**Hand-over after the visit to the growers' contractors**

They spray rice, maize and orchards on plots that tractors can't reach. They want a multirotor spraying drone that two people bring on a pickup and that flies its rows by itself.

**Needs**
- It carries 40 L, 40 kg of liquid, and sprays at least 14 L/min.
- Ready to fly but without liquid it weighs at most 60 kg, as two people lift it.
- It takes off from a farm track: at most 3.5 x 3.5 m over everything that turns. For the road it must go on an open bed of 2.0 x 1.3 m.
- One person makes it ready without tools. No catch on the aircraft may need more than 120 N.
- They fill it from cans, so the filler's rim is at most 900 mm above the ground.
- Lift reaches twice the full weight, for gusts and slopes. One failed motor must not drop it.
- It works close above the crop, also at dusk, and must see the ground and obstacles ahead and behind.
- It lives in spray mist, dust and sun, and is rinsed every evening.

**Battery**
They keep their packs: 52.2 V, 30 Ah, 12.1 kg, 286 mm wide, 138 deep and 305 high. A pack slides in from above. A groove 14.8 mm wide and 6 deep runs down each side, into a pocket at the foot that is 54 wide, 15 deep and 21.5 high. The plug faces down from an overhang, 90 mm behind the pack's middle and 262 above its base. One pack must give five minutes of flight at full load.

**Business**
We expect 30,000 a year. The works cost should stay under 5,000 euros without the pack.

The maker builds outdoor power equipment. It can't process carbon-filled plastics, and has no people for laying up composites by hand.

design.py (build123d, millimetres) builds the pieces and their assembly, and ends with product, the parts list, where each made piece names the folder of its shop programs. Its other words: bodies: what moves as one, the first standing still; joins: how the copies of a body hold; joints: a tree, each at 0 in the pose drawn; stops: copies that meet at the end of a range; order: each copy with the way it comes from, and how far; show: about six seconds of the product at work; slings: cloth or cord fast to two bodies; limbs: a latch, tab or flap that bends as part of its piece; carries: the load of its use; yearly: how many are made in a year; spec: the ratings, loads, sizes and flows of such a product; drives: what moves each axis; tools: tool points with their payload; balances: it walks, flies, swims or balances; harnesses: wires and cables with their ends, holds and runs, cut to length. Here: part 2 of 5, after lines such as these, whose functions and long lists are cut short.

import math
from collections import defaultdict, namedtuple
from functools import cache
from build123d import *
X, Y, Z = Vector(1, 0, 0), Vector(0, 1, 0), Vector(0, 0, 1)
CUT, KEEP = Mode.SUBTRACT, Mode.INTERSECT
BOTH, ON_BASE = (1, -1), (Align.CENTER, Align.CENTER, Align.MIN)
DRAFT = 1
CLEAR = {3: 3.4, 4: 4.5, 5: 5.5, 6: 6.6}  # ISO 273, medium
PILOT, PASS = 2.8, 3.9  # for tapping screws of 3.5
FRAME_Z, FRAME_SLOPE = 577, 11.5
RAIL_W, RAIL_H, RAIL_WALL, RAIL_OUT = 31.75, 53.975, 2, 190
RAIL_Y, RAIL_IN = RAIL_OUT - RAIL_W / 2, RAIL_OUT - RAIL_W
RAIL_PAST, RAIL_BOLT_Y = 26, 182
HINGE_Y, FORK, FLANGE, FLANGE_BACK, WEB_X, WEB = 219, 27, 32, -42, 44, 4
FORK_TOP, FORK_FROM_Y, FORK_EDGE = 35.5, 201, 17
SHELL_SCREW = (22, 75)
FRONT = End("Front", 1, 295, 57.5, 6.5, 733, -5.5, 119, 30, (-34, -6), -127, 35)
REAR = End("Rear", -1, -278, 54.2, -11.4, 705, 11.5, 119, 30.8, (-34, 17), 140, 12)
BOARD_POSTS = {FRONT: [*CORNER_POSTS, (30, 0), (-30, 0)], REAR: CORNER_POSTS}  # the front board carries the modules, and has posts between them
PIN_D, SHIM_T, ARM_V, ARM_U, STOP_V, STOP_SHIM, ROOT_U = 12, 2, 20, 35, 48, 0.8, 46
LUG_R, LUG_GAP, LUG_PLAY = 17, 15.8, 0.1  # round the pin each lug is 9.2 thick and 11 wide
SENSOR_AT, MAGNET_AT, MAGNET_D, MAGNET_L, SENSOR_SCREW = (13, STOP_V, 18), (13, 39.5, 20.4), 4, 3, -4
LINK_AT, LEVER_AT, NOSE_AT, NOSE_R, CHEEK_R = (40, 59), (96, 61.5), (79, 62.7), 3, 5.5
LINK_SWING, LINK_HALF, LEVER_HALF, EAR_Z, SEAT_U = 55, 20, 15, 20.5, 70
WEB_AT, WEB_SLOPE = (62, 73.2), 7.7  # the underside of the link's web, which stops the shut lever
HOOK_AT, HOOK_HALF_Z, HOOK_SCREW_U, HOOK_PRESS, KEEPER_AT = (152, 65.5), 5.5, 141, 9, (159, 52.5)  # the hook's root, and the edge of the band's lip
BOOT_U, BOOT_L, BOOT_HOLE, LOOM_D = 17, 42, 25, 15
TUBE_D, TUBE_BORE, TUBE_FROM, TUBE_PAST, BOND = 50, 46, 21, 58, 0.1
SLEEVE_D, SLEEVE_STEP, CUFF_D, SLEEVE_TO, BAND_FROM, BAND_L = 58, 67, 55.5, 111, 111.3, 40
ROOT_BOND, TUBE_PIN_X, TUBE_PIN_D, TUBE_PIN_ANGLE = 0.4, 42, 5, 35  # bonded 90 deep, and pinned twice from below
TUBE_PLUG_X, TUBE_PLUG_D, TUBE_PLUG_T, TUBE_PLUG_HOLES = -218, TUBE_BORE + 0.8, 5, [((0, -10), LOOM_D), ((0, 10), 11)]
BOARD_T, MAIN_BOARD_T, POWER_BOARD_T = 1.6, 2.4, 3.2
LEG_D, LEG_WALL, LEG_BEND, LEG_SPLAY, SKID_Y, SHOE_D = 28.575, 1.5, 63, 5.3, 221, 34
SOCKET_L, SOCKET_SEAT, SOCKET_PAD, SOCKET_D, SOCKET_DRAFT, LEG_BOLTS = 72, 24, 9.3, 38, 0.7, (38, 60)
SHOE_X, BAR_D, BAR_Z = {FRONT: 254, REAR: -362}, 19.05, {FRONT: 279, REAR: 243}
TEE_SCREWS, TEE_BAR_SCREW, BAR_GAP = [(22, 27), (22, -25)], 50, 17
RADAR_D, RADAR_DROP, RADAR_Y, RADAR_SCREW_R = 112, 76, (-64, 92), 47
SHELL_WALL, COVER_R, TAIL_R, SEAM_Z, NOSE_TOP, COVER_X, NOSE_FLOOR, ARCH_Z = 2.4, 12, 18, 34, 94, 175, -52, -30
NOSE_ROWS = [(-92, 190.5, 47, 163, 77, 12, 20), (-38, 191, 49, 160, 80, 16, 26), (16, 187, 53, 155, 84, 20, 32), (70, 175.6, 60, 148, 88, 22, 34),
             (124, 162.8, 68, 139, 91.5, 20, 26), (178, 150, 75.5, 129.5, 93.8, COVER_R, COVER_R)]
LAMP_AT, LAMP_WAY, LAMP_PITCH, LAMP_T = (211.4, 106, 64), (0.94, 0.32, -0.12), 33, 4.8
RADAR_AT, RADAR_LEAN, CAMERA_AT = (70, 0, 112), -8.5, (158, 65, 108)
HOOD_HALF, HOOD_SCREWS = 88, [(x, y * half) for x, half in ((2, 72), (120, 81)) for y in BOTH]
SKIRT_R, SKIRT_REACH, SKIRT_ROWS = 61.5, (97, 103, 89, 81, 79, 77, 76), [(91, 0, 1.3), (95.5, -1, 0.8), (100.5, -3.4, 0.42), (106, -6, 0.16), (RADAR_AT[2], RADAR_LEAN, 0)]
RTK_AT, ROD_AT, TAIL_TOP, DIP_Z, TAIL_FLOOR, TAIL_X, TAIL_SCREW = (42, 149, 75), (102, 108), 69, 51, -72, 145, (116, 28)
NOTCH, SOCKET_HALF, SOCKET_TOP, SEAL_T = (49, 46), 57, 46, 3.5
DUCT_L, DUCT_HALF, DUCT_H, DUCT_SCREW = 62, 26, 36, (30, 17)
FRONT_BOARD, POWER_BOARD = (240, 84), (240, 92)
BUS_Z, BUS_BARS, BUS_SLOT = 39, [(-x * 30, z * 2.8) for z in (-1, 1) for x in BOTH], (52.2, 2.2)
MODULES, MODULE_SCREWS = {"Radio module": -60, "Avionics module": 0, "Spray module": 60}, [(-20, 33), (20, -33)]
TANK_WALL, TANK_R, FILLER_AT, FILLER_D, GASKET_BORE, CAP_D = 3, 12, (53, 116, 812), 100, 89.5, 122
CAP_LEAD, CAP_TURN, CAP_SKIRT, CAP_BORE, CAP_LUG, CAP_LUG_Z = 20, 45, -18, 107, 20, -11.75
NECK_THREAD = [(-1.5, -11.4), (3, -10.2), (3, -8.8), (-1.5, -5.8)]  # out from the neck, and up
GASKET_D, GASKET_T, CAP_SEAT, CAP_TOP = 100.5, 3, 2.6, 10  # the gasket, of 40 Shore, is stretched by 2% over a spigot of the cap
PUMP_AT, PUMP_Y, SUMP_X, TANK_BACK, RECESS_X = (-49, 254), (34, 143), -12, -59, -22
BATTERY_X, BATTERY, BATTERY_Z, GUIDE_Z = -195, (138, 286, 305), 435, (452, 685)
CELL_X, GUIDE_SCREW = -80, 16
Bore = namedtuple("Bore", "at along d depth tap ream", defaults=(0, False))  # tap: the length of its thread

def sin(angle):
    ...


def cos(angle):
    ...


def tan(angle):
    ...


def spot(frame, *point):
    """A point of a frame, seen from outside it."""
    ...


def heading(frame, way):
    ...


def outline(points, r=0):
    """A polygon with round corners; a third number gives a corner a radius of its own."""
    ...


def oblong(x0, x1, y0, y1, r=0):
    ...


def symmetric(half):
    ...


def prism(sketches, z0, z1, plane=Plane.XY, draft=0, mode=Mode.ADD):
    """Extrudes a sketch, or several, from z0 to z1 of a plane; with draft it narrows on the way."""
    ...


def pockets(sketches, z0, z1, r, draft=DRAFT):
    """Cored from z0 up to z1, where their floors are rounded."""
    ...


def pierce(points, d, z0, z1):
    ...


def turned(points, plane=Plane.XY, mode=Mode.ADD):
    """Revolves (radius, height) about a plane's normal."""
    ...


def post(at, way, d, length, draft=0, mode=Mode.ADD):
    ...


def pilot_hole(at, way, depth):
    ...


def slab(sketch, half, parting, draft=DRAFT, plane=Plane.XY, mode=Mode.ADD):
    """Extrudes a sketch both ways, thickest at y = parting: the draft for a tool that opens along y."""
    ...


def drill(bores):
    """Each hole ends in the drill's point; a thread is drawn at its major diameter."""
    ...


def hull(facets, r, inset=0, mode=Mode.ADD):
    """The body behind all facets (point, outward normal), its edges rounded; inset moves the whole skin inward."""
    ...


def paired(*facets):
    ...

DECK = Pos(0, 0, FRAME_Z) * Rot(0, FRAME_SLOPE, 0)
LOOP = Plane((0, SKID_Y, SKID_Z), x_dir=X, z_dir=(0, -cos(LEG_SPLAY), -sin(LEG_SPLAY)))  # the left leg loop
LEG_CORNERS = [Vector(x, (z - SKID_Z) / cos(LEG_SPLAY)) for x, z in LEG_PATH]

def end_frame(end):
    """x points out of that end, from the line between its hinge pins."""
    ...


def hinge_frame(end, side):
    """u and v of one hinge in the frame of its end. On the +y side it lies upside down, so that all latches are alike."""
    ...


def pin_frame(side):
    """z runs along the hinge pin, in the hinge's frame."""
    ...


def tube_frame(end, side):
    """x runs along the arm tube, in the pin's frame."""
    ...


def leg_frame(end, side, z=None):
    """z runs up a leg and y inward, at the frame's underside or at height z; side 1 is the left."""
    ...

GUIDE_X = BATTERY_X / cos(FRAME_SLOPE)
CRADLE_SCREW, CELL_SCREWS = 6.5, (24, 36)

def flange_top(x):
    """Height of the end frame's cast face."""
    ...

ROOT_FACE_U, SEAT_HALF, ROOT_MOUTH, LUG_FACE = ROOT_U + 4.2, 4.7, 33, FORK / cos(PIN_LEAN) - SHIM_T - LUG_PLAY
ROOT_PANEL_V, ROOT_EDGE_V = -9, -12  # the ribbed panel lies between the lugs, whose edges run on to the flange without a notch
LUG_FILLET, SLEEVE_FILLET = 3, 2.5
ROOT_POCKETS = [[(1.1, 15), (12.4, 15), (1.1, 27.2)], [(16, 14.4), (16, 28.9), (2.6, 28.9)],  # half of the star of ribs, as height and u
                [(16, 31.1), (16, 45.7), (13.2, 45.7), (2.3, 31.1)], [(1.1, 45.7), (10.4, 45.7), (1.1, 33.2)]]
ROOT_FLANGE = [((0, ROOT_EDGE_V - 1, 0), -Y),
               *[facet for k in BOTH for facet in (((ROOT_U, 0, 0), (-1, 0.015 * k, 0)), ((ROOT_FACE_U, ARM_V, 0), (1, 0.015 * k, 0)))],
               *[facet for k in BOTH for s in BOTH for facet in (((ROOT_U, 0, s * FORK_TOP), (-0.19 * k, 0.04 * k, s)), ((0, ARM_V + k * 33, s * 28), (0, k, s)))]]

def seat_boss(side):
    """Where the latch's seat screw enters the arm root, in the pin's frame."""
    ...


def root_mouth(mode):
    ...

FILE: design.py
def lug_side(half):
    """The lugs' outer faces, seen along v, with their fillets to the flange."""
    return outline(symmetric([(-20, half), (ROOT_U + 0.05, half, LUG_FILLET), (ROOT_U + 0.05, 40), (60, 40)]))


@cache
def hinge_block(side):
    """The lugs, the ribbed panel and the flange of an arm root, in the pin's frame."""
    level = pin_frame(side).inverse()
    lug = [(-LUG_R, -LUG_R, LUG_R - 0.1), (6, -LUG_R, 30), (ROOT_U + 1.5, ROOT_EDGE_V), (ROOT_U + 1.5, STOP_V + 2), (35, STOP_V + 2), (25, MAGNET_AT[1]),
           (6.5, MAGNET_AT[1], 3), (-LUG_R, 5.4, LUG_R - 0.1)]
    gap = [(-20, -20), (ROOT_U + 2, -20), (ROOT_U + 2, ROOT_PANEL_V), (12.3, ROOT_PANEL_V), (12, 0), (ROOT_U + 2, 0), (ROOT_U + 2, 60), (-20, 60)]
    with BuildPart() as pads:
        for s in BOTH:
            post(Z * s * 23, s * Z, 2 * LUG_R - 5, 3, 35)
        slab(oblong(-20, 60, -20, 60), LUG_FACE + 0.4, 0, 0.6, mode=KEEP)
    with BuildPart() as block:
        for reach in (20, -60):
            prism(lug_side(FORK - 2.5), 0, reach, Plane.XZ, DRAFT)
        prism(outline(lug), -FORK - 1, FORK + 1, mode=KEEP)
        slab(outline(gap), LUG_GAP, 0, -2, mode=CUT)
        prism(lug_side(FORK - 1.4), 20, STOP_SHIM - STOP_V, Plane(level * Plane.XZ.location), mode=KEEP)
        add(pads.part)
        pockets = [[(s * high, u) for high, u in pocket] for pocket in ROOT_POCKETS for s in BOTH]
        prism([outline(pocket, 1.2) for pocket in pockets], -11, -2.5, Plane.ZX, 2, CUT)
        hull([*ROOT_FLANGE, (spot(level, 0, LINK_AT[1] - 6, 0), heading(level, Y))], 0.3)
    return block.part


def arm_root_casting(end, side):
    """x runs along the tube. The hinge block stands square to the pin, its stop faces square to the frame."""
    hinge, (u, v, z) = Plane(tube_frame(end, side).inverse()), seat_boss(side)
    with BuildPart() as boss:
        side_view = outline([(ROOT_U + 2, 40), (ROOT_U + 2, 50), (u - 13, v + 5.5, 2), (u - 0.1, v + 5.5), (u + 0.15, 54), (u + 6, 48), (u + 6.2, 40)])
        slab(side_view, SEAT_HALF, 40, 0.6, hinge.offset(z))
        post((0, 0, 0), X, SLEEVE_D - 4, SLEEVE_TO, mode=CUT)
    bore, foot = (TUBE_D + ROOT_BOND) / 2, Plane(hinge.from_local_coords((ROOT_FACE_U - 0.7, 0, 0)), z_dir=hinge.x_dir)
    with BuildPart() as sleeve:
        turned([(TUBE_BORE / 2 + 0.5, 0), (SLEEVE_D / 2, 0), (SLEEVE_D / 2, SLEEVE_STEP - 1), (CUFF_D / 2, SLEEVE_STEP), (CUFF_D / 2, SLEEVE_TO),
                (bore + 0.5, SLEEVE_TO), (bore - 0.25, SLEEVE_TO - 2.5), (bore - 1.05, TUBE_FROM), (TUBE_BORE / 2 + 0.8, TUBE_FROM)], Plane.YZ)
        post(foot.origin, -foot.z_dir, 3 * SLEEVE_D, 30)
        fillet(new_edges(sleeve)[0], SLEEVE_FILLET)
        split(bisect_by=foot.offset(0.05))
    with BuildPart() as part:
        add([boss.part, hinge * hinge_block(side), sleeve.part])
        root_mouth(CUT)
    return part.part


TUBE_PIN_WAYS = [Vector(0, s * sin(TUBE_PIN_ANGLE), -cos(TUBE_PIN_ANGLE)) for s in BOTH]


def tube_roll(end, side):
    return Rot(90 + side * (90 + end.roll), 0, 0)


def arm_root_bores(end, side):
    """The hinge pin, the seat screw, the magnet for the fold sensor, and the two pins that clock the tube."""
    hinge, (u, v, z) = tube_frame(end, side).inverse(), MAGNET_AT
    ways = [heading(tube_roll(end, side), way) for way in TUBE_PIN_WAYS]
    return [Bore(spot(hinge, 0, 0, FORK), heading(hinge, -Z), PIN_D, 60, ream=True), Bore(spot(hinge, seat_boss(side)), heading(hinge, -X), 5, 19, 12),
            Bore(spot(hinge, u, v, -side * z), heading(hinge, -Y), MAGNET_D + 0.1, MAGNET_L + 1.2),
            *[Bore(X * TUBE_PIN_X + way * SLEEVE_D / 2, -way, TUBE_PIN_D, 7) for way in ways]]


def make_arm_root(end, side):
    with BuildPart() as part:
        add(arm_root_casting(end, side))
        post(X * SLEEVE_TO, -X, TUBE_D + ROOT_BOND, SLEEVE_TO - TUBE_FROM, mode=CUT)
        for s in BOTH:
            prism(oblong(-20, LUG_R, -20, 20), s * LUG_FACE, s * FORK, Plane(tube_frame(end, side).inverse()), mode=CUT)
        drill(arm_root_bores(end, side))
    return part.part


PIVOT_BORES = [Bore((*at, LINK_HALF + 1), -Z, 5.1, 45) for at in (LINK_AT, LEVER_AT)]
LEVER_BORES = [PIVOT_BORES[1], Bore((*NOSE_AT, LEVER_HALF), -Z, 2 * NOSE_R - 0.02, 34, ream=True), Bore((HOOK_SCREW_U, HOOK_AT[1], 0), Y, 3, 9, 7)]


def under_web(u, *r):
    return (u, WEB_AT[1] - (u - WEB_AT[0]) * tan(WEB_SLOPE), *r)


def from_pivot(pivot, points):
    return [(pivot[0] + u, pivot[1] + v, *r) for u, v, *r in points]


LINK_SIDE = [*from_pivot(LINK_AT, [(-9.9, 2), (-3, -6), (12, -6)]), *from_pivot(LEVER_AT, [(4, -6), (7, -3), (6, 7, 6), (-18, 13.5, 10)]),
             *from_pivot(LINK_AT, [(17, 19.5, 6), (-4, 6, 4)])]
LINK_GAP = [*from_pivot(LINK_AT, [(15.5, 26), (-20, 26), (-20, -19), (80, -19), (80, 26), (44.5, 26)]), under_web(84), under_web(56)]
LEVER_SIDE = [*from_pivot(NOSE_AT, [(-CHEEK_R, -CHEEK_R, CHEEK_R - 0.1), (5, -CHEEK_R)]),
              *from_pivot(LEVER_AT, [(-5, -6), (34, -6), (52, -2), (51.8, 8, 3), (-8, 8)]),
              under_web(85), under_web(NOSE_AT[0] - CHEEK_R + 0.3, 4)]
LEVER_GAP = from_pivot(LEVER_AT, [(-30, -16.5), (-30, 18.5), (4.6, 18.5), (5, 5), (34, 5), (36, 4), (60, 4), (60, -16.5)])


def link_gap(mode):
    return slab(outline(LINK_GAP), LEVER_HALF + 0.6, 40, mode=mode)


def lever_gap(mode):
    return slab(outline(LEVER_GAP), LEVER_HALF - 4, 45, 2, mode=mode)


def latch_link_casting():
    """A channel from the frame's ear to the lever; its heel stops it against the frame when open."""
    with BuildPart() as part:
        slab(outline(LINK_SIDE), LINK_HALF, LINK_SIDE[1][1])
        link_gap(CUT)
    return part.part


def make_latch_link():
    with BuildPart() as part:
        add(latch_link_casting())
        drill(PIVOT_BORES)
    return part.part


def latch_lever_casting():
    """A hardened pin between its cheeks bears on the seat screw with 1.5 kN, 2 past centre; there the cheeks stop under the link's web."""
    with BuildPart() as part:
        slab(outline(LEVER_SIDE), LEVER_HALF, 49)
        lever_gap(CUT)
    return part.part


def make_latch_lever():
    with BuildPart() as part:
        add(latch_lever_casting())
        drill(LEVER_BORES)
    return part.part


# From its root: the foot under the lever's web, the blade, the barb with its lead-in, and the finger tab that lifts it off the lip.
HOOK_SIDE = from_pivot(HOOK_AT, [(-16, 0), (-16, -2.4), (-1.6, -2.4, 1), (7.6, -11.4), (7.6, -12.8), (5.6, -14), (5.6, -14.5), (9.2, -16.6), (11.6, -16.6, 1.5), (22, -9.5, 4),
                                 (27, -2.5, 1), (24.8, -1.2, 1), (20, -7.4, 3), (11, -12.6, 0.8), (0, -1.6), (-1, 0)])
HOOK_BORES = [Bore((HOOK_SCREW_U, HOOK_AT[1], 0), -Y, CLEAR[3], 4.5)]


def latch_hook_moulding():
    """Snaps under the lip of the arm's band as the lever shuts; lifting its tab frees it."""
    u, v = HOOK_AT
    with BuildPart() as part:
        for s in BOTH:
            prism(outline(HOOK_SIDE), 0, s * HOOK_HALF_Z)
            prism(oblong(u - 16, u - 6, v - 2.4, v), s * HOOK_HALF_Z, s * (LEVER_HALF - 4.9), draft=3)  # the lever's cheeks clock it
    return part.part


def make_latch_hook():
    with BuildPart() as part:
        add(latch_hook_moulding())
        drill(HOOK_BORES)
    return part.part


def make_stop_shim():
    """A wear strip between the frame's web and the arm root"""
    with BuildPart() as part:
        prism(oblong(31, 43.5, STOP_V - STOP_SHIM, STOP_V), -25, 25)
    return part.part


PIN_SHANK, PIN_THREAD, PIN_HEAD, PIN_WASHER = 2 * (FORK_TOP + SHIM_T) + 0.2, 17, (17, 5), 3  # the nut seats on the shank, and leaves the fork free


def make_hinge_pin():
    with BuildPart() as part:
        with BuildSketch():
            RegularPolygon(PIN_HEAD[0] / 2, 6, major_radius=False)
        extrude(amount=PIN_HEAD[1])
        turned([(0, 0), (PIN_D / 2 - 0.03, 0), (PIN_D / 2 - 0.03, -PIN_SHANK + 1), (5.7, -PIN_SHANK), (4.5, -PIN_SHANK), (4.5, -PIN_SHANK - 1.5), (5, -PIN_SHANK - 1.5),
                (5, -PIN_SHANK - PIN_THREAD), (0, -PIN_SHANK - PIN_THREAD)])
    return part.part


def slit_lugs(r, half_length):
    """Two lugs at +x on a ring about z, and the slit between them."""
    for s in BOTH:
        for side in BOTH:
            prism(oblong(r - 1.5, r + 11, side * 0.2, side * 5), 0, s * half_length, draft=DRAFT)
    prism(outline([(-1.6, -60), (-0.75, 0), (-1.6, 60), (1.6, 60), (0.75, 0), (1.6, -60)]), 0, r + 20, Plane.YZ, mode=CUT)


def lug_bore(r, heights=(0,)):
    return [Bore((r + 5.5, 6, z), -Y, CLEAR[3], 14) for z in heights]


def make_arm_band(end, side):
    """Lies flush with the root's cuff, and carries the keeper for the lever's hook; x runs along the tube."""
    hinge, (u, v), r = Plane((pin_frame(side) * tube_frame(end, side)).inverse()), KEEPER_AT, CUFF_D / 2
    start, lip = BAND_FROM, hinge.from_local_coords((u, v, 0))
    way = Vector(0, hinge.y_dir.Y, hinge.y_dir.Z).normalized()
    across = Plane((0, lip.Y, lip.Z), x_dir=way, z_dir=X)
    foot = across.to_local_coords(across.origin.normalized() * (r - 16))
    with BuildPart() as keeper:
        prism(outline([(foot.X, foot.Y - 17), (0, -8), (2.4, -7), (2.4, 7), (0, 8), (foot.X, foot.Y + 17)]), start, start + 4, across, DRAFT)
        prism(oblong(-0.05, 2.2, -6, 6), start + 1, lip.X + 2, across, 0.5)
        prism(outline([(u - 0.6, v - 1), (u, v - 1), (u, v + 0.5), (u - 2.6, v + 3.4), (u + 9, v + 3.4), (u + 9, v - 2), (u - 0.6, v - 2)]), -12, 12, hinge, mode=CUT)
    with BuildPart() as part:
        add(keeper.part)
        turned([(0, start), (r, start), (r - 0.35, start + BAND_L, 1), (0, start + BAND_L)], Plane.YZ)
        post(X * (start + BAND_L), -X, TUBE_D + BOND, BAND_L, -0.5, CUT)
    return part.part


def make_tube_plug():
    """Holds the harness and the hose in the arm tube"""
    with BuildPart() as part:
        Cylinder(TUBE_PLUG_D / 2, TUBE_PLUG_T, align=ON_BASE)
        for at, d in TUBE_PLUG_HOLES:
            pierce([at], d, 0, TUBE_PLUG_T)
    return part.part


def make_cable_boot():
    """A barb holds it behind the frame's web, and the lip at its free end grips the arm's harness"""
    r = BOOT_HOLE / 2
    ribs = [p for z in range(3, BOOT_L - 2, 4) for p in ((12.2, z), (14, z + 1.2), (14, z + 2.4), (12.2, z + 3.6))]
    with BuildPart() as part:
        turned([(10.7, -WEB - 2), (r - 0.3, -WEB - 2), (r + 0.8, -WEB), (r, -WEB), (r, 0), (14, 0), (14, 2), *ribs, (12.2, BOOT_L),
                (LOOM_D / 2 - 0.05, BOOT_L), (LOOM_D / 2, BOOT_L - 2), (10.3, BOOT_L - 2)])
    return part.part


CRADLE_R, CRADLE_HALF, CRADLE_LIP, PAD_H = 29, 11, 24, 5.5
CRADLE_BORES = [Bore((s * CRADLE_SCREW, 4.2, 0), -Y, CLEAR[4], 6) for s in BOTH]


@cache
def cradle_seat(end):
    """The middle of the hook that the folded tube just touches: out from the rail's face, and up."""
    tube = Pos(end.hinge_x, 0, 0) * Rot(0, 0, 90 - 90 * end.sign) * hinge_frame(end, end.sign) * pin_frame(end.sign)
    tube *= Rot(0, 0, -end.fold) * tube_frame(end, end.sign)
    way = heading(tube, X)
    p = tube.position + way * ((end.cradle_x - tube.position.X) / way.X)
    rim = [Vector(s * CRADLE_HALF, -(CRADLE_R + 0.2) * cos(a), (CRADLE_R + 0.2) * sin(a)) for s in BOTH for a in range(-90, 91, 5)]
    shift = max(k / 20 for k in range(-100, 100) if all((q + Y * k / 20).cross(way).length > TUBE_D / 2 for q in rim))
    return p.Y - RAIL_OUT + shift, p.Z


def cradle_moulding(end):
    """A hook that takes the folded tube behind two rubber pads, which it squeezes by a quarter on its way in."""
    y, z = cradle_seat(end)
    s, r = math.copysign(1, z), CRADLE_R
    near, far = z - s * (r + 2), z + s * (r + 2)
    band = symmetric([(r + 0.2, CRADLE_HALF), (r + 3.8, CRADLE_HALF)])
    band = [(r, 0), *band[:2], (r + 4, 0), *band[2:]]
    with BuildPart() as rib:
        prism(outline([(2, -s * 10), (8, -s * 10), (26, near / 2), (y + 8, near), (y + 8, far), (y - 6, far + s * 6, 10), (y - 37, far - s * 6, 20),
                       (min(y - 37, 2), s * 28), (2.1, s * 27.5)]), -2, 2, Plane.YZ)
        prism(oblong(y - r - 2, y + 60, near, far, r + 1.9), -3, 3, Plane.YZ, mode=CUT)
    with BuildPart() as part:
        turned(band, Plane((0, y, z), x_dir=Y, z_dir=X))
        split(bisect_by=Plane.XZ.offset(-y))
        for way in BOTH:
            prism(outline([(x, z + way * height) for height, x in band]), -y, -y - CRADLE_LIP, Plane.XZ)
            prism(oblong(0, 4.2, -26, 26), 0, way * CRADLE_HALF, Plane.YZ, 0.5)
            split(bisect_by=Plane((0, y + CRADLE_LIP, 0), z_dir=(way * tan(DRAFT), -1, 0)))
        add(rib.part)
        prism(oblong(-20, 0, -27.5, 27.5), -12, 12, Plane.YZ, mode=CUT)
    return part.part


def make_cradle(end):
    with BuildPart() as part:
        add(cradle_moulding(end))
        drill(CRADLE_BORES)
    return part.part


GUIDE_T = RAIL_IN - BATTERY[1] / 2 - 0.5


def make_battery_guide():
    """y is upright and z points from the rail toward the battery, which slides on the tongue down to the ledge. One flank of the chevron lies on the rail."""
    y0, y1 = (z - spot(DECK, GUIDE_X, 0, 0).Z for z in GUIDE_Z)
    ribs = [y0 + k * (-11 - y0) / 6 for k in range(7)] + [8.5, (y1 + 6) / 2, y1 - 2.5]
    cells = [(a + 2.2, b) for a, b in zip(ribs, ribs[1:])]
    with BuildPart() as part:
        prism(oblong(-26, 26, y0, y1, 4), 0, GUIDE_T, draft=DRAFT)
        prism(oblong(-7, 7, y0 + 1, y1 - 1, 2), GUIDE_T, GUIDE_T + 6, draft=2)
        prism(oblong(-24, 24, y0 + 0.5, y0 + 4.5), GUIDE_T, GUIDE_T + 14, draft=0.5)
        add(pockets([oblong(-4.7, 4.7, max(a, y0 + 3.5), min(b, y1 - 3.5), 1.8) for a, b in cells], 0, GUIDE_T + 3.5, 1.2), mode=CUT)
        add(pockets([oblong(s * 7, s * 23.3, a, b, 1.8) for a, b in cells if a * b > 0 for s in BOTH], 0, GUIDE_T - 2.5, 1.2), mode=CUT)
        prism([oblong(s * 7.5, s * 23, -8.5, 8.5, 2) for s in BOTH], GUIDE_T, 4, draft=1.5, mode=CUT)
        prism([Pos(s * GUIDE_SCREW * cos(FRAME_SLOPE), 0) * oblong(-CLEAR[4] / 2, CLEAR[4] / 2, -5.5, 5.5, 2.2) for s in BOTH], 0, 4, mode=CUT)
        low, rise = RAIL_H / 2 / cos(FRAME_SLOPE) - 0.14, 24 * tan(FRAME_SLOPE)
        chevron = [outline([(s * 6, low + rise / 4), (s * 24, low + rise), (s * 24, low + rise + 3), (s * 6, low + rise / 4 + 3)]) for s in BOTH]
        prism(chevron, GUIDE_T - 2, -10, draft=0.55)
    return part.part


# ---------------------------------------------------------------- landing gear

def leg_corners():
    """The loop's corners in its own plane, between the seats of its two sockets."""
    rear, front = (LOOP.to_local_coords(spot(leg_frame(end, 1), 0, 0, -SOCKET_SEAT)) for end in (REAR, FRONT))
    return [Vector(p.X, p.Y) for p in (rear, *LEG_CORNERS[1:-1], front)]


LEG_BORES = [Bore(LOOP.to_local_coords(spot(leg_frame(end, 1), 0, 15, -z)), -Z, CLEAR[4], 33) for end in (REAR, FRONT) for z in LEG_BOLTS]


def make_leg_loop():
    with BuildPart() as part:
        with BuildLine() as path:
            FilletPolyline(*leg_corners(), radius=LEG_BEND)
        with BuildSketch(Plane(path.wire() @ 0, z_dir=path.wire() % 0)):
            Circle(LEG_D / 2)
            Circle(LEG_D / 2 - LEG_WALL, mode=CUT)
        sweep(path=path.wire())
        drill(LEG_BORES)
    return part.part


def socket_pad(end, side):
    """The end frame's underside, in the frame of a leg."""
    return Plane(leg_frame(end, side).inverse() * end_frame(end) * Pos(0, 0, -FLANGE))


def socket_bolts(end, side):
    return [socket_pad(end, side).from_local_coords((x, side * end.sign * RAIL_BOLT_Y, 0)) for x in end.bolts]


def leg_socket_casting(end, side):
    pad, bolts = socket_pad(end, side), socket_bolts(end, side)
    x0, x1 = min(-21, *(p.X - 8 for p in bolts)), max(21, *(p.X + 8 for p in bolts))
    with BuildPart() as part:
        prism(oblong(x0, x1, min(-21, bolts[0].Y - 8), 21, 7), 25, -40, draft=DRAFT)
        split(bisect_by=pad.offset(-SOCKET_PAD))
        post(Z * 20, -Z, SOCKET_D, SOCKET_L + 20, SOCKET_DRAFT)
        for x in (x0, x1):
            if abs(x) > 25:
                with BuildPart(mode=Mode.PRIVATE) as gusset:
                    prism(outline([(0, 25), (x * 0.95, 25), (x * 0.93, -x * pad.z_dir.X / pad.z_dir.Z - 5), (math.copysign(15, x), 6 - SOCKET_L), (0, 6 - SOCKET_L)]), -8, 8, Plane.XZ)
                    prism(oblong(-90, 90, 0, 5.4), 25, -SOCKET_L, draft=DRAFT, mode=KEEP)
                add(gusset.part)
        split(bisect_by=pad, keep=Keep.BOTTOM)
        with BuildPart(mode=Mode.PRIVATE) as core:
            post(Z * -SOCKET_L, Z, LEG_D - 0.2, SOCKET_L + 10, 0.6)
            split(bisect_by=pad.offset(-5), keep=Keep.BOTTOM)
        add(core.part, mode=CUT)
    return part.part


def leg_socket_bores(end, side):
    return [*[Bore(p, -socket_pad(end, side).z_dir, 6, 16.5, 12.5) for p in socket_bolts(end, side)], *[Bore((0, SOCKET_D / 2, -z), -Y, CLEAR[4], 41) for z in LEG_BOLTS]]


def make_leg_socket(end, side):
    with BuildPart() as part:
        add(leg_socket_casting(end, side))
        post(Z * -SOCKET_L, Z, LEG_D + BOND, SOCKET_L - SOCKET_SEAT, mode=CUT)
        drill(leg_socket_bores(end, side))
    return part.part


def crossbar_half(end):
    return leg_frame(end, 1, BAR_Z[end]).position.Y


def crossbar_bores(end):
    return [Bore((10, s * (crossbar_half(end) - TEE_BAR_SCREW), 0), -X, CLEAR[3], 22) for s in BOTH]


def make_crossbar(end):
    with BuildPart() as part:
        with BuildSketch(Plane.XZ):
            Circle(BAR_D / 2)
            Circle(BAR_D / 2 - LEG_WALL, mode=CUT)
        extrude(amount=crossbar_half(end) - BAR_GAP, both=True)
        drill(crossbar_bores(end))
    return part.part


TEE_BRANCH = Vector(0, cos(5.1), sin(5.1))


def make_tee_half(hand):
    """z runs up the leg and y along the crossbar; the half lies on the side of x that hand gives."""
    with BuildPart() as part:
        post(Z * -36, Z, LEG_D + 6.4, 72)
        post((0, 0, 0), TEE_BRANCH, BAR_D + 6.4, 62)
        prism(outline([(0, -33), (27, -33, 6), (44, -6), (44, 14), (27, 35, 6), (0, 35)]), -3.5, 3.5, Plane.YZ)
        post(Z * -40, Z, LEG_D, 80, mode=CUT)
        post((0, 0, 0), TEE_BRANCH, BAR_D + 0.3, 70, mode=CUT)
        for at in (*[Vector(0, y, z) for y, z in TEE_SCREWS], TEE_BRANCH * TEE_BAR_SCREW):
            post(at - X * 20, X, CLEAR[3] + 0.2, 40, mode=CUT)
        split(bisect_by=Plane(X * hand * 0.3, z_dir=X * hand))
    return part.part


def skid_shoe_moulding():
    r = LEG_D / 2
    with BuildPart() as part:
        turned([(r, 0), (r + 0.2, 20), (SHOE_D / 2 - 0.3, 20, 1), (SHOE_D / 2, 0), (SHOE_D / 2 - 0.3, -20, 1), (r + 0.2, -20)])
        slit_lugs(SHOE_D / 2, 9)
    return part.part


def make_skid_shoe():
    with BuildPart() as part:
        add(skid_shoe_moulding())
        drill(lug_bore(SHOE_D / 2))
    return part.part


RADAR_SCREWS = [(RADAR_SCREW_R * cos(a), RADAR_SCREW_R * sin(a)) for a in (60, 180, 300)]
BRACKET_BOLTS = {True: (-6, 6), False: (0,)}


def radar_bracket_moulding(wide):
    """z runs along the crossbar and x up. The wide one carries the radar's base, the narrow one its end pin."""
    r, eye, half = BAR_D / 2, 57 if wide else 14, 8 + BRACKET_BOLTS[wide][-1]
    with BuildPart() as part:
        turned([(0, -half), (r + 3.7, -half), (r + 4, 0), (r + 3.7, half), (0, half)])
        with BuildSketch():
            with Locations((-RADAR_DROP, 0)):
                Circle(eye)
            add(outline(symmetric([(0, 12), (-RADAR_DROP + eye * 0.6, eye * 0.75)])))
            with Locations((-RADAR_DROP, 0)):
                Circle(38.5 if wide else 7.2, mode=CUT)
                if wide:
                    with Locations(*RADAR_SCREWS):
                        Circle(CLEAR[4] / 2, mode=CUT)
        extrude(amount=2.25, both=True)
        slit_lugs(r + 4, half - 1)
        turned([(0, -18), (r + 0.2, -18), (r, 0), (r + 0.2, 18), (0, 18)], mode=CUT)
    return part.part


def make_radar_bracket(wide):
    with BuildPart() as part:
        add(radar_bracket_moulding(wide))
        drill(lug_bore(BAR_D / 2 + 4, BRACKET_BOLTS[wide]))
    return part.part


# ---------------------------------------------------------------- nose and tail

def sides(at, normal, above, below):
    """Two facets that lean in from the seam, one to each mould half."""
    return [((*at, SEAM_Z), (*normal, above)), ((*at, SEAM_Z), (*normal, -below))]


DUCT_WALLS = {FRONT: sides((5, 191), (0.23, 0.97), 0.05, 0.1), REAR: sides((45, 186), (0.52, 0.85), 0.05, 0.05)}
NOSE = [((0, 0, NOSE_TOP), Z), ((0, 0, NOSE_FLOOR), -Z), ((-130, 0, 0), -X), ((222, 0, 70), (1, 0, -0.12)), ((194, 0, NOSE_TOP), (0.26, 0, 0.96)),
        *paired(*DUCT_WALLS[FRONT], ((0, 191, SEAM_Z), (0, 1, 0.03)), ((175, 148, 76), (0.13, 0.7, 0.7)), ((175, 143, -31), (0.16, 0.7, -0.7)), (LAMP_AT, LAMP_WAY))]
COVER_DRAFT = [((COVER_X - 3, 0, NOSE_TOP), (0.05, 0, 1)), ((COVER_X - 3, 0, NOSE_FLOOR), (0.03, 0, -1))]
NOSE_BROW = [((209, 0, 80), (-1, 0, 0.1)), ((300, 0, 0), X), ((0, 0, 150), Z), ((0, 0, -100), -Z), *paired(((203, 44, 0), (-0.83, 0.55, 0.03)))]
NOSE_ARCH = [((0, 0, ARCH_Z), Z), ((0, 0, -120), -Z), ((112, 0, ARCH_Z), (-1, 0, 0.4)), ((300, 0, 0), X), *paired(((150, 58, ARCH_Z), (-0.03, 0.8, 0.6)))]
COVER_ARCH = [((COVER_X, 0, ARCH_Z), (-0.03, 0, 1)), *NOSE_ARCH[1:]]

TAIL = [((0, 0, TAIL_TOP), Z), ((58, 0, TAIL_TOP), (0.14, 0, 1)), ((112, 0, 61), (0.5, 0, 0.87)), ((0, 0, TAIL_FLOOR), -Z), *sides((6, 0), (-1, 0), 0.08, 0.04),
        *sides((TAIL_X, 0), (1, 0), 0.12, 0.05),
        *paired(*DUCT_WALLS[REAR], *sides((0, 176), (0, 1), 0.03, 0.055), ((45, 178, -37), (0.31, 0.51, -0.8)), ((40, 112, TAIL_TOP), (0.08, 0.27, 0.96)))]
TAIL_DIP = [((0, 0, DIP_Z), -Z), ((0, 0, 120), Z), ((-50, 0, 0), -X), ((200, 0, 0), X), *paired(((0, 86, DIP_Z), (0.08, 0.74, -0.67)))]
CLIP_SEAT, CLIP_HALF, CLIP_L, CLIP_CATCH = Plane((COVER_X, 150.7, SEAM_Z + 6), z_dir=DUCT_WALLS[FRONT][0][1]), 11, 24, -19
COVER_FOOT, KNUCKLE_X, KNUCKLE_HALF, KNUCKLE_H = (181, 102), 186.3, 16, 13


def left_right(p, s):
    return Vector(p.X, p.Y * s, p.Z)


def skin(facets, r, scoops, inset):
    """A rounded body less its scoops, each with the radius that blends it in."""
    with BuildPart(mode=Mode.PRIVATE) as part:
        hull(facets, r, inset)
        for scoop, blend in scoops:
            hull(scoop, 8, -inset, CUT)
            if blend:
                fillet(new_edges(part), blend - inset)
    return part.part


def tub_skin(inset):
    return skin([*NOSE, ((6, 0, 0), (-1, 0, -0.04))], COVER_R, [(NOSE_ARCH, 0)], inset)


def cover_skin(inset):
    return skin([*NOSE[2:], *COVER_DRAFT], COVER_R, [(NOSE_BROW, 11), (COVER_ARCH, 0)], inset)


@cache
def tail_skin(inset):
    return skin(TAIL, TAIL_R, [(TAIL_DIP, 6)], inset)


def nose_section(x, half, wall_z, y, z, wall_r, shoulder_r, inset):
    """Side wall, shoulder and crown; the middle is flat, for the hood."""
    corners = [Vector(p) for p in ((half + 0.7, 20), (half - 0.05 * (wall_z - SEAM_Z), wall_z), (y, z), (HOOD_HALF + 10, NOSE_TOP), (0, NOSE_TOP))]
    inward = [Z.cross(b - a).normalized() for a, b in zip(corners, corners[1:])]
    moved = [p + (a + b) * inset / (1 + a.dot(b)) for p, a, b in zip(corners, [inward[0], *inward], inward)]
    radii = (0, wall_r - inset, shoulder_r - inset, 60)
    return Plane((x, 0, 0), x_dir=Z, z_dir=-X) * outline(symmetric([(p.Y, p.X, r) for p, r in zip(moved, radii)]))


@cache
def nose_skin(inset):
    """The hood lies flush in a sunk panel."""
    sections = [nose_section(*row, inset) for row in NOSE_ROWS]
    with BuildPart(mode=Mode.PRIVATE) as part:
        loft(sections)
        prism(oblong(-200, 300, -HOOD_HALF - 0.3 - inset, HOOD_HALF + 0.3 + inset), NOSE_TOP - SHELL_WALL - inset, 120, draft=-3, mode=CUT)
    return part.part


def shell(body, wells=(), bosses=()):
    """A closed shell. A well (foot, way out, screw hole) sinks a screw head to 3 above its foot; a boss (foot, way) takes a tapping screw."""
    with BuildPart(mode=Mode.PRIVATE) as room:
        add(body(SHELL_WALL))
        for at, way, _ in wells:
            post(at, way, 13, 125, -DRAFT, CUT)
        for at, way in bosses:
            post(at, way, 7, 40, -0.6, CUT)
    add(body(0))
    add(room.part, mode=CUT)
    for at, way, d in wells:
        turned([(0, 0), (d / 2, 0), (d / 2, 3), (4.5, 3), (6.6, 125), (0, 125)], Plane(at, z_dir=way), CUT)
    for at, way in bosses:
        pilot_hole(at, way, 13)


def duct_seat(end, side):
    """On the lower shell's wall: x along it from the boot's end, z outward."""
    at, normal = DUCT_WALLS[end][1]
    wall = Plane(at, z_dir=normal)
    along = wall.z_dir.cross(Z).normalized()
    mouth = spot(hinge_frame(end, 1), BOOT_U, STOP_V + WEB + BOOT_L, 0) - along * 7
    mouth -= wall.z_dir * (mouth - wall.origin).dot(wall.z_dir)
    return Plane(left_right(mouth, side), x_dir=left_right(along, side), z_dir=left_right(wall.z_dir, side))


def frame_notches(mode):
    """What a lower shell leaves free for the end frame and the leg sockets."""
    low = -flange_top(SHELL_SCREW[0]) - 0.1
    return [prism(outline([(-250, 60), (250, 60), (250, -90), (136, -90), (135, low), (-135, low), (-136, -90), (-250, -90)]), -150, WEB_X + 2.5, Plane.YZ, mode=mode),
            prism(oblong(-250, 250, low - 0.6, 60), -150, 13, Plane.YZ, mode=mode)]


def duct_openings(end, side):
    """The window for the arm's harness and the holes for the duct's screws, as a slide along y leaves them, with its draft."""
    def openings(way):
        wall, grow = Pos(Y * side * way * 2) * duct_seat(end, side).offset(-SHELL_WALL / 2).location, way * 0.12
        holes = [Face(Wire.make_circle(2.7 + grow, Plane((DUCT_SCREW[0], s * DUCT_SCREW[1], 0)))) for s in BOTH]
        return [wall * face for face in (oblong(10 - grow, 54 + grow, -11 - grow, 11 + grow, 8 + grow), *holes)]

    for faces in zip(*map(openings, BOTH)):
        loft(faces, mode=CUT)


def finish_lower_shell(end):
    split(bisect_by=Plane.XY.offset(SEAM_Z), keep=Keep.BOTTOM)
    frame_notches(CUT)
    for side in BOTH:
        duct_openings(end, side)


def frame_wells(up):
    x, y = SHELL_SCREW
    return [((x, s * y, up * (flange_top(x) + 0.06)), Z * up, CLEAR[4]) for s in BOTH]


def clip_seat(side):
    """On the side wall at the cover's seam: x runs forward along it, and z outward."""
    out = left_right(CLIP_SEAT.z_dir, side)
    return Plane(left_right(CLIP_SEAT.origin, side), x_dir=out.cross(Z) * side, z_dir=out)


@cache
def nose_top_moulding():
    with BuildPart() as part:
        shell(nose_skin, frame_wells(1), [((x, y, NOSE_TOP - 14), Z) for x, y in HOOD_SCREWS])
        prism(outline(symmetric([(COVER_X, 220), (-87, 220), (-87, 145), (-15, 94, 20)])), FLANGE, 120, mode=KEEP)
        for s in BOTH:
            ramp = [clip_seat(s).from_local_coords((x, 0, out)) for x, out in ((CLIP_CATCH + 0.2, -1.5), (CLIP_CATCH + 0.2, 2.1), (CLIP_CATCH + 3, 2.1), (-9, -0.4), (-9, -1.5))]
            prism(outline([(p.X, p.Y) for p in ramp]), SEAM_Z, SEAM_Z + 12, draft=2.5)  # the barb for the cover's clip
            prism(oblong(-100, 200, s * 100, s * 220), 0, SEAM_Z, mode=CUT)
        prism(oblong(50, 160, -74, 74, 10), NOSE_TOP - 6, NOSE_TOP + 1, mode=CUT)  # opening under the radar hood
    return part.part


NOSE_BORES = [Bore(Vector(35, 0, NOSE_TOP), -Z, 5, 9)]  # takes the sprue away, under the radar hood


def make_nose_top():
    with BuildPart() as part:
        add(nose_top_moulding())
        drill(NOSE_BORES)
    return part.part


VISION_SCREWS, GIMBAL_SCREWS = [(166, s * 25) for s in BOTH], [(135, s * 14) for s in BOTH]


def make_nose_bottom():
    with BuildPart() as part:
        shell(tub_skin, frame_wells(-1))
        finish_lower_shell(FRONT)
        split(bisect_by=Plane.YZ.offset(COVER_X), keep=Keep.BOTTOM)
        x, y = COVER_FOOT
        for s in BOTH:
            prism(oblong(x - 18, COVER_X - 0.5, s * y - 5, s * y + 5), NOSE_FLOOR + 1, NOSE_FLOOR + 3)
            prism(oblong(x - 18, x + 4, s * y - 5, s * y + 5), NOSE_FLOOR + 3, NOSE_FLOOR + 6.2, draft=2)
            post((x, s * y, NOSE_FLOOR + 6), Z, 7, 5, 2)
        pierce([(x, s * y) for s in BOTH], PILOT, NOSE_FLOOR, ARCH_Z)
        pierce([(ROD_AT[0], s * ROD_AT[1]) for s in BOTH], CLEAR[6], NOSE_FLOOR, ARCH_Z)
        pierce(VISION_SCREWS + GIMBAL_SCREWS, CLEAR[3], ARCH_Z, 0)
        pierce([(screws[0][0], 0) for screws in (VISION_SCREWS, GIMBAL_SCREWS)], 14, ARCH_Z, 0)
    return part.part


def lamp_seat(side):
    way = left_right(Vector(LAMP_WAY), side)
    return Plane(left_right(Vector(LAMP_AT), side), x_dir=way.cross(Z) * side, z_dir=way)


COVER_BORES = [bore for s in BOTH for bore in (
    Bore((COVER_FOOT[0], s * COVER_FOOT[1], NOSE_FLOOR), Z, PASS, 5), Bore(lamp_seat(s).origin, -lamp_seat(s).z_dir, CLEAR[3], 5),
    *[Bore(lamp_seat(s).from_local_coords((k * LAMP_PITCH / 2, 0, 0)), -lamp_seat(s).z_dir, 20, 9.5) for k in BOTH])]


@cache
def front_cover_moulding():
    """A clip at each side snaps over a barb of the upper shell."""
    with BuildPart() as clip:
        prism(outline([(-1, -CLIP_HALF), (10, 1 - CLIP_HALF), (10, CLIP_HALF - 1), (-1, CLIP_HALF)]), -1.6, 2.3, clip_seat(1), 5)
        split(bisect_by=Plane.YZ.offset(COVER_X + 0.3))
        prism(oblong(-CLIP_L, 3, 0.8 - CLIP_HALF, CLIP_HALF - 0.8, 2), 0.3, 2.3, clip_seat(1), 5)
        extrude(clip_seat(1).offset(1.3) * oblong(CLIP_CATCH - 0.2, -6, -6.8, 6.8, 1), 4, Y, both=True, mode=CUT)
        mirror(about=Plane.XZ)
    with BuildPart() as part:
        shell(cover_skin)
        split(bisect_by=Plane.YZ.offset(COVER_X + 0.3))
        add(clip.part)
        for y in (COVER_FOOT[1] * s for s in BOTH):  # the knuckles under the cheeks
            prism([oblong(y + k * KNUCKLE_HALF - 1.5, y + k * KNUCKLE_HALF + 1.5, NOSE_FLOOR - KNUCKLE_H, NOSE_FLOOR + 2.2) for k in BOTH], COVER_X + 0.3, 189, Plane.YZ, DRAFT)
            prism(oblong(y - KNUCKLE_HALF, y + KNUCKLE_HALF, NOSE_FLOOR + 1.5 - KNUCKLE_H, NOSE_FLOOR + 1.8), KNUCKLE_X, KNUCKLE_X + 2, Plane.YZ, 3)
    return part.part


def make_front_cover():
    with BuildPart() as part:
        add(front_cover_moulding())
        drill(COVER_BORES)
    return part.part


RADAR_SEAT, LEVEL = Plane(Pos(RADAR_AT) * Rot(0, RADAR_LEAN, 0)), Vector(cos(FRAME_SLOPE), 0, sin(FRAME_SLOPE))
HOOD_BORES = [*[Bore(RADAR_SEAT.from_local_coords((-x, y, 0)), -RADAR_SEAT.z_dir, CLEAR[4], 5) for x, y in RADAR_SCREWS],
              Bore(RADAR_SEAT.from_local_coords((20, 0, 0)), -RADAR_SEAT.z_dir, 20, 9.5),
              *[Bore(left_right(Vector(CAMERA_AT), s), -LEVEL, 12.1, 7) for s in BOTH]]


@cache
def hood_skin(inset):
    """A skirt that flows out from the radar's seat, with a pod for each camera."""
    (x, y, z), sections = CAMERA_AT, []
    for height, lean, share in SKIRT_ROWS:
        plane = Plane(Pos(RADAR_AT[0], 0, height) * Rot(0, lean, 0)).offset(-inset)
        radii = [SKIRT_R + share * (reach - SKIRT_R) - inset * 0.6 for reach in (*SKIRT_REACH, *SKIRT_REACH[-2:0:-1])]
        rim = [plane.from_local_coords((r * cos(30 * k), r * sin(30 * k))) for k, r in enumerate(radii)]
        sections.append(Face(Wire([Edge.make_spline(rim, periodic=True, parameters=list(range(len(rim) + 1)))])))
    with BuildPart(mode=Mode.PRIVATE) as part:
        loft(sections)
        fillet(part.faces().filter_by(GeomType.PLANE).sort_by(Axis.Z)[-1].edges(), SHELL_WALL * 1.5 - inset)
        prism(oblong(-60, 220, -130, 130), 70, NOSE_TOP - inset)
        for s in BOTH:
            hull([((x, 0, z), LEVEL), ((x, 0, z + 14.5), (-0.2, 0, 1)), ((0, 0, 75), -Z), ((75, 0, 0), -X),
                  ((x, s * (y + 14), z), (-0.3, s, 0.22)), ((x, s * (y - 14), z), (0.25, -s, 0.22))], 6, inset)
    return part.part


@cache
def radar_hood_moulding():
    with BuildPart() as part:
        add(hood_skin(0))
        add(hood_skin(SHELL_WALL), mode=CUT)
        prism(outline(symmetric([(COVER_X - 0.2, HOOD_HALF, 2), (-15, HOOD_HALF, 3)])), NOSE_TOP - SHELL_WALL, 140, draft=DRAFT, mode=KEEP)
        pierce(HOOD_SCREWS, PASS, 80, 130)
        pierce(HOOD_SCREWS, 7.4, NOSE_TOP, 130)
    return part.part


def make_radar_hood():
    with BuildPart() as part:
        add(radar_hood_moulding())
        drill(HOOD_BORES)
    return part.part


def socket_notch(mode):
    return prism(oblong(-20, NOTCH[0] + 1, -NOTCH[1] - 1, NOTCH[1] + 1, 7), 70, SEAM_Z - 1, draft=3.5, mode=mode)


SEAL_PLAN = symmetric([(17, NOTCH[1], 1), (NOTCH[0], NOTCH[1], 6)])
SEAL_PLAN += symmetric([(17, SOCKET_HALF, 1), (WEB_X + REAR.posts - 0.5, SOCKET_HALF, 2)])[::-1]


def make_socket_seal():
    """Closed-cell foam, squeezed by a quarter between the battery socket and the rim of the tail's notch"""
    with BuildPart() as part:
        prism(outline(SEAL_PLAN), 0, SEAL_T)
    return part.part


RTK_BORES = [Bore(left_right(Vector(RTK_AT), s), -Z, CLEAR[6], 7) for s in BOTH]


@cache
def tail_top_moulding():
    x, y, z = RTK_AT
    with BuildPart() as part:
        shell(tail_skin, frame_wells(1), [((TAIL_SCREW[0], s * TAIL_SCREW[1], SEAM_Z), Z) for s in BOTH])
        with BuildSketch(Plane.XY.offset(SEAM_Z)):
            Rectangle(500, 500)
            with Locations(*[(SHELL_SCREW[0], s * SHELL_SCREW[1]) for s in BOTH]):
                Circle(8, mode=CUT)
        extrude(amount=-5, mode=CUT)
        split(bisect_by=Plane.XY.offset(SEAM_Z - 4))
        for s in BOTH:
            with BuildPart(mode=Mode.PRIVATE) as pedestal:
                turned([(0, z), (20, z, 3), (24, z - 32), (0, z - 32)], Plane((x, s * y, 0)))
                add(tail_skin(SHELL_WALL / 2), mode=CUT)
            add(pedestal.part)
            turned([(0, z - SHELL_WALL), (18, z - SHELL_WALL, 1), (21.8, z - 34), (0, z - 34)], Plane((x, s * y, 0)), CUT)
        socket_notch(CUT)
    return part.part


def make_tail_top():
    with BuildPart() as part:
        add(tail_top_moulding())
        drill(RTK_BORES)
    return part.part


TAIL_WELLS = [*frame_wells(-1), *[((TAIL_SCREW[0], s * TAIL_SCREW[1], SEAM_Z), -Z, PASS) for s in BOTH]]


def make_tail_bottom():
    with BuildPart() as part:
        shell(tail_skin, TAIL_WELLS)
        finish_lower_shell(REAR)
    return part.part


def make_distribution_board():
    with BuildPart() as part:
        Box(*FRONT_BOARD, MAIN_BOARD_T, align=ON_BASE)
        pierce(BOARD_POSTS[FRONT], 4.3, 0, MAIN_BOARD_T)
        pierce([(x + a, b) for x in MODULES.values() for a, b in MODULE_SCREWS], 3.2, 0, MAIN_BOARD_T)
    return part.part


def make_power_board():
    with BuildPart() as part:
        Box(*POWER_BOARD, POWER_BOARD_T, align=ON_BASE)
        pierce(BOARD_POSTS[REAR], 4.3, 0, POWER_BOARD_T)
        with BuildSketch(), Locations((0, BUS_Z)), Locations(*BUS_BARS):
            SlotOverall(*BUS_SLOT)
        extrude(amount=POWER_BOARD_T, mode=CUT)
    return part.part


DUCT_MOUTH = [(-16.6, -1), (16.6, -1), (14.7, 33.5, 12), (-14.7, 33.5, 12)]
DUCT_RELIEF = (13, 28)  # room for the open latch link


def duct_skin(inset):
    with BuildPart(mode=Mode.PRIVATE) as part:
        hull([((0, 0, DUCT_H), Z), ((0, 0, -20), -Z), ((0, 0, 0), (-1, 0, 0.03)), ((DUCT_L, 0, 0), (1, 0, 0.1)), ((34, 0, DUCT_H), (0.6, 0, 0.8)),
              *paired(((0, DUCT_HALF, 0), (0, 1, 0.08)))], 6, inset)
    return part.part


def make_cable_duct():
    bosses = [(DUCT_SCREW[0], s * DUCT_SCREW[1]) for s in BOTH]
    with BuildPart() as room:
        add(duct_skin(2))
        for x, y in bosses:
            post((x, y, 0), Z, 6.4, 40, -0.6, CUT)
    with BuildPart() as part:
        add(duct_skin(0))
        add(room.part, mode=CUT)
        split(bisect_by=Plane.XY)
        for x, y in bosses:
            pilot_hole((x, y, 0), Z, 13)
            post((x, y, 15), Z, 3.2, DUCT_H, -DRAFT, CUT)
        prism(outline(DUCT_MOUTH), -1, 6, Plane.YZ, mode=CUT)
        prism(oblong(-2, DUCT_RELIEF[0], -30, 30), DUCT_H + 1, DUCT_RELIEF[1], draft=3, mode=CUT)
    return part.part


# ---------------------------------------------------------------- spraying

def belt(a, b, above, below):
    """Two facets that meet in the tank's widest line, between two corners of its plan."""
    a, b = (Vector(x, y, 650 - 0.15 * x) for x, y in (a, b))
    out = Z.cross(b - a).normalized()
    return [(tuple(a), tuple(n)) for n in ((Z - out * above).cross(b - a), (Z + out * below).cross(b - a))]


TANK_SEAM = [(FILLER_AT[0], 743), (82, 738), (119, 710), (121, 634), (134, 593), (-24, 512), (35, 334), (14, 262)]  # where the mould parts, in side view: along the crests
TANK_TOP = [((FILLER_AT[0], 0, 775), (-0.035, 0, 1)), ((FILLER_AT[0], 0, 775), (0.035, 0, 1)), ((112, 0, 773), (0.34, 0, 0.94)), ((236, 0, 728), (0.7, 0, 0.72)),
            ((-122, 0, 732), (-0.6, 0, 0.8)), ((0, 0, 555), (-0.2, 0, -1)), *belt((-122, -1), (-122, 1), 0.02, 0.95), *belt((281, 1), (281, -1), 0.06, 1.2),
            *paired(*belt((-122, 152), (-74, 200), 0.04, 1.2), *belt((-74, 200), (120, 208), 0.04, 1.6), *belt((120, 208), (281, 98), 0.06, 1.2),
                    ((FILLER_AT[0], 202, 743), (-0.03, 0.62, 0.78)), ((FILLER_AT[0], 202, 743), (0.03, 0.62, 0.78)),
                    ((135, 191, 724), (0.48, 0.44, 0.76)), ((108, 194, 737), (0.3, 0.7, 0.64)))]  # the last is the diamond on the shoulder
TANK_BELLY = [((0, 0, 680), Z), ((0, 0, 262), -Z), ((TANK_BACK, 0, 0), -X), ((TANK_BACK, 0, 402), (-0.94, 0, -0.335)), ((28, 0, 265), (0.35, 0, -0.94)),
              ((240, 0, 348), (0.96, 0, -0.28)), ((256, 0, 0), X),
              *paired(((53, 141, 560), (-0.02, 1, -0.045)), ((53, 141, 560), (0.06, 1, -0.055)), ((220, 126, 560), (0.7, 0.7, -0.04)),
                      ((30, 118, 266), (0.48, 0.5, -0.72)))]
TANK_HIP = [((0, 0, 676), Z), ((TANK_BACK, 0, 592), (-0.74, 0, -0.67)), ((-105, 0, 0), -X), ((0, 0, 0), X), *paired(((0, 126, 560), (-0.02, 1, -0.045)))]
# The flow meter, the level gauge and their hoses lie in a recess of the back
TANK_RECESS = [((RECESS_X, 0, 0), X), ((-200, 0, 0), -X), ((RECESS_X, 0, 600), (0.35, 0, 0.94)), ((RECESS_X, 0, 375), (0.6, 0, -0.8)),
               *paired(((RECESS_X, 66, 0), (0.42, 0.91, 0)))]
TANK_GROOVE = [((FILLER_AT[0], 0, 756), -Z), ((0, 0, 900), Z), ((-200, 0, 0), -X), ((400, 0, 0), X), *paired(((0, 44, 756), (0, 0.7, -0.7)))]
TANK_SUMP = [((0, 0, 315), Z), ((0, 0, 222), -Z), ((SUMP_X, 0, 0), -X), ((28, 0, 222), (0.8, 0, -0.6)), *paired(((0, 22, 222), (0.2, 0.76, -0.62)))]
TANK_BORES = [Bore((SUMP_X, 0, PUMP_AT[1]), X, 25, 12)]
CELL_TOP, FRONT_CELL = 54, (268, 0, 580)
TANK_CHIN = [(FRONT_CELL, -Z), ((0, 0, 618), Z), ((230, 0, 0), -X), ((279, 0, FRONT_CELL[2]), (1, 0, 0.12)), *paired(((0, 16, FRONT_CELL[2]), (0, 1, -1)))]


def tank_shield():
    """The broad V that stands out of each side of the belly, and runs forward into its corner."""
    tip = (25, 0, 320)
    return [((0, 0, 668), Z), (tip, (-0.95, 0, -0.32)), (tip, (0.16, 0, -0.99)), ((-42, 0, 0), -X), ((228, 0, 0), X),
            *paired(((53, 153, 560), (0.06, 1, -0.04)), ((-24, 155.7, 512), (-0.02, 1, 0.18)), ((204, 134, 560), (0.7, 0.7, -0.04)))]


def tank_panel(side):
    """Sunk into the V. It runs out at the front, so that it leaves the mould"""
    flanks = [((70, 139.5, 430), (0.06, 1, -0.04)), ((52, 138, 372), (0.85, 1, 0.22)), ((52, 138, 372), (0.02, 1, 0.5)), ((10, 145, 478), (0.04, 1, -0.75))]
    return [((0, side * 200, 0), Y * side), ((300, 0, 0), X), *[((x, y * side, z), (-a, -b * side, -c)) for (x, y, z), (a, b, c) in flanks]]


def tank_seat(side):
    """The recess that lies on a rear load cell."""
    deck, corner = Plane(DECK), spot(DECK, CELL_X + 15, side * 162, CELL_TOP)
    return [(corner, deck.z_dir), (corner, deck.z_dir + deck.x_dir * 0.8), (corner, deck.z_dir * 0.25 - side * Y),
            ((0, 0, 560), -Z), ((-200, 0, 0), -X), ((0, side * 260, 0), side * Y)]


def new_edges(builder):
    """Where the last feature meets the rest, the longest edge first."""
    return builder.edges(Select.NEW).sort_by(lambda e: (-round(e.length, 2), *(round(c, 2) for c in e.center())))


def thread_starts(section):
    """The four starts of the filler's thread, from the neck's rim."""
    span, r = 2 * CAP_TURN - 10, FILLER_D / 2
    rise = CAP_LEAD * span / 360
    path = Wire([Edge.make_helix(CAP_LEAD, rise, r)])
    start = Solid.sweep(Plane.XZ * outline([(r + out, z - rise / 2) for out, z in section]), path, is_frenet=True)
    return [Rot(0, 0, a - span / 2) * start for a in range(CAP_TURN, 360, 2 * CAP_TURN)]


@cache
def tank_body(inset):
    """The skin, or with inset the inside; the neck runs on to where it is trimmed."""
    x, y, z = FILLER_AT
    r = FILLER_D / 2 - inset
    with BuildPart() as top:
        hull(TANK_TOP, TANK_R, inset)
        for facets, radius, blend in ((TANK_GROOVE, 12, 9), *[(tank_seat(side), 5, 7) for side in BOTH]):
            hull(facets, radius, -inset, CUT)
            fillet(new_edges(top), blend - inset)
        turned([(0, 700), (r, 700), (r, z + 60 + inset), (0, z + 60 + inset)], Plane((x, y, 0)))
        fillet(new_edges(top), 4 + inset)
    with BuildPart() as starts:
        add(thread_starts([(-inset - 0.5, -11), (0.4 - inset, -8.9), (-inset - 0.5, -6.8)] if inset else NECK_THREAD))
        prism(outline(symmetric([(1 - r, r - 1.5), (0, r - 0.8), (r - 1, r - 1.5)])), CAP_SKIRT, 0, mode=KEEP)  # they run out where the mould parts
    with BuildPart() as part:
        hull(TANK_BELLY, TANK_R, inset)
        for facets, radius in ((TANK_HIP, TANK_R), (TANK_SUMP, 12), (TANK_CHIN, 7), (tank_shield(), 10)):
            hull(facets, radius, inset)
            fillet(new_edges(part), 6 + inset)
        add(top.part)
        fillet(new_edges(part), 5 + inset)
        for facets in (TANK_RECESS, *map(tank_panel, BOTH)):
            hull(facets, 8, -inset, CUT)
            fillet(new_edges(part), 8 - inset)
        add(Pos(FILLER_AT) * starts.part)
    return part.part


def make_tank():
    with BuildPart() as part:
        add(tank_body(0))
        add(tank_body(TANK_WALL), mode=CUT)
        split(bisect_by=Plane.XY.offset(FILLER_AT[2]), keep=Keep.BOTTOM)
        drill(TANK_BORES)
    return part.part


def lug_windows(z0, d):
    """The room of the four cores that form the cap's lugs, from a height upward and out to a diameter."""
    r, top = FILLER_D / 2 + 0.55, CAP_TOP - 2
    with BuildPart(mode=Mode.PRIVATE) as part:
        turned([(r, CAP_SKIRT), (d / 2 + 0.15, CAP_SKIRT), (d / 2 + 0.4, top), (r - 0.25, top)])
        prism([Rot(0, 0, a) * oblong(r - 5, CAP_D / 2, -CAP_LUG / 2, CAP_LUG / 2) for a in range(CAP_TURN, 360, 2 * CAP_TURN)], top, z0, draft=DRAFT, mode=KEEP)
    return part.part
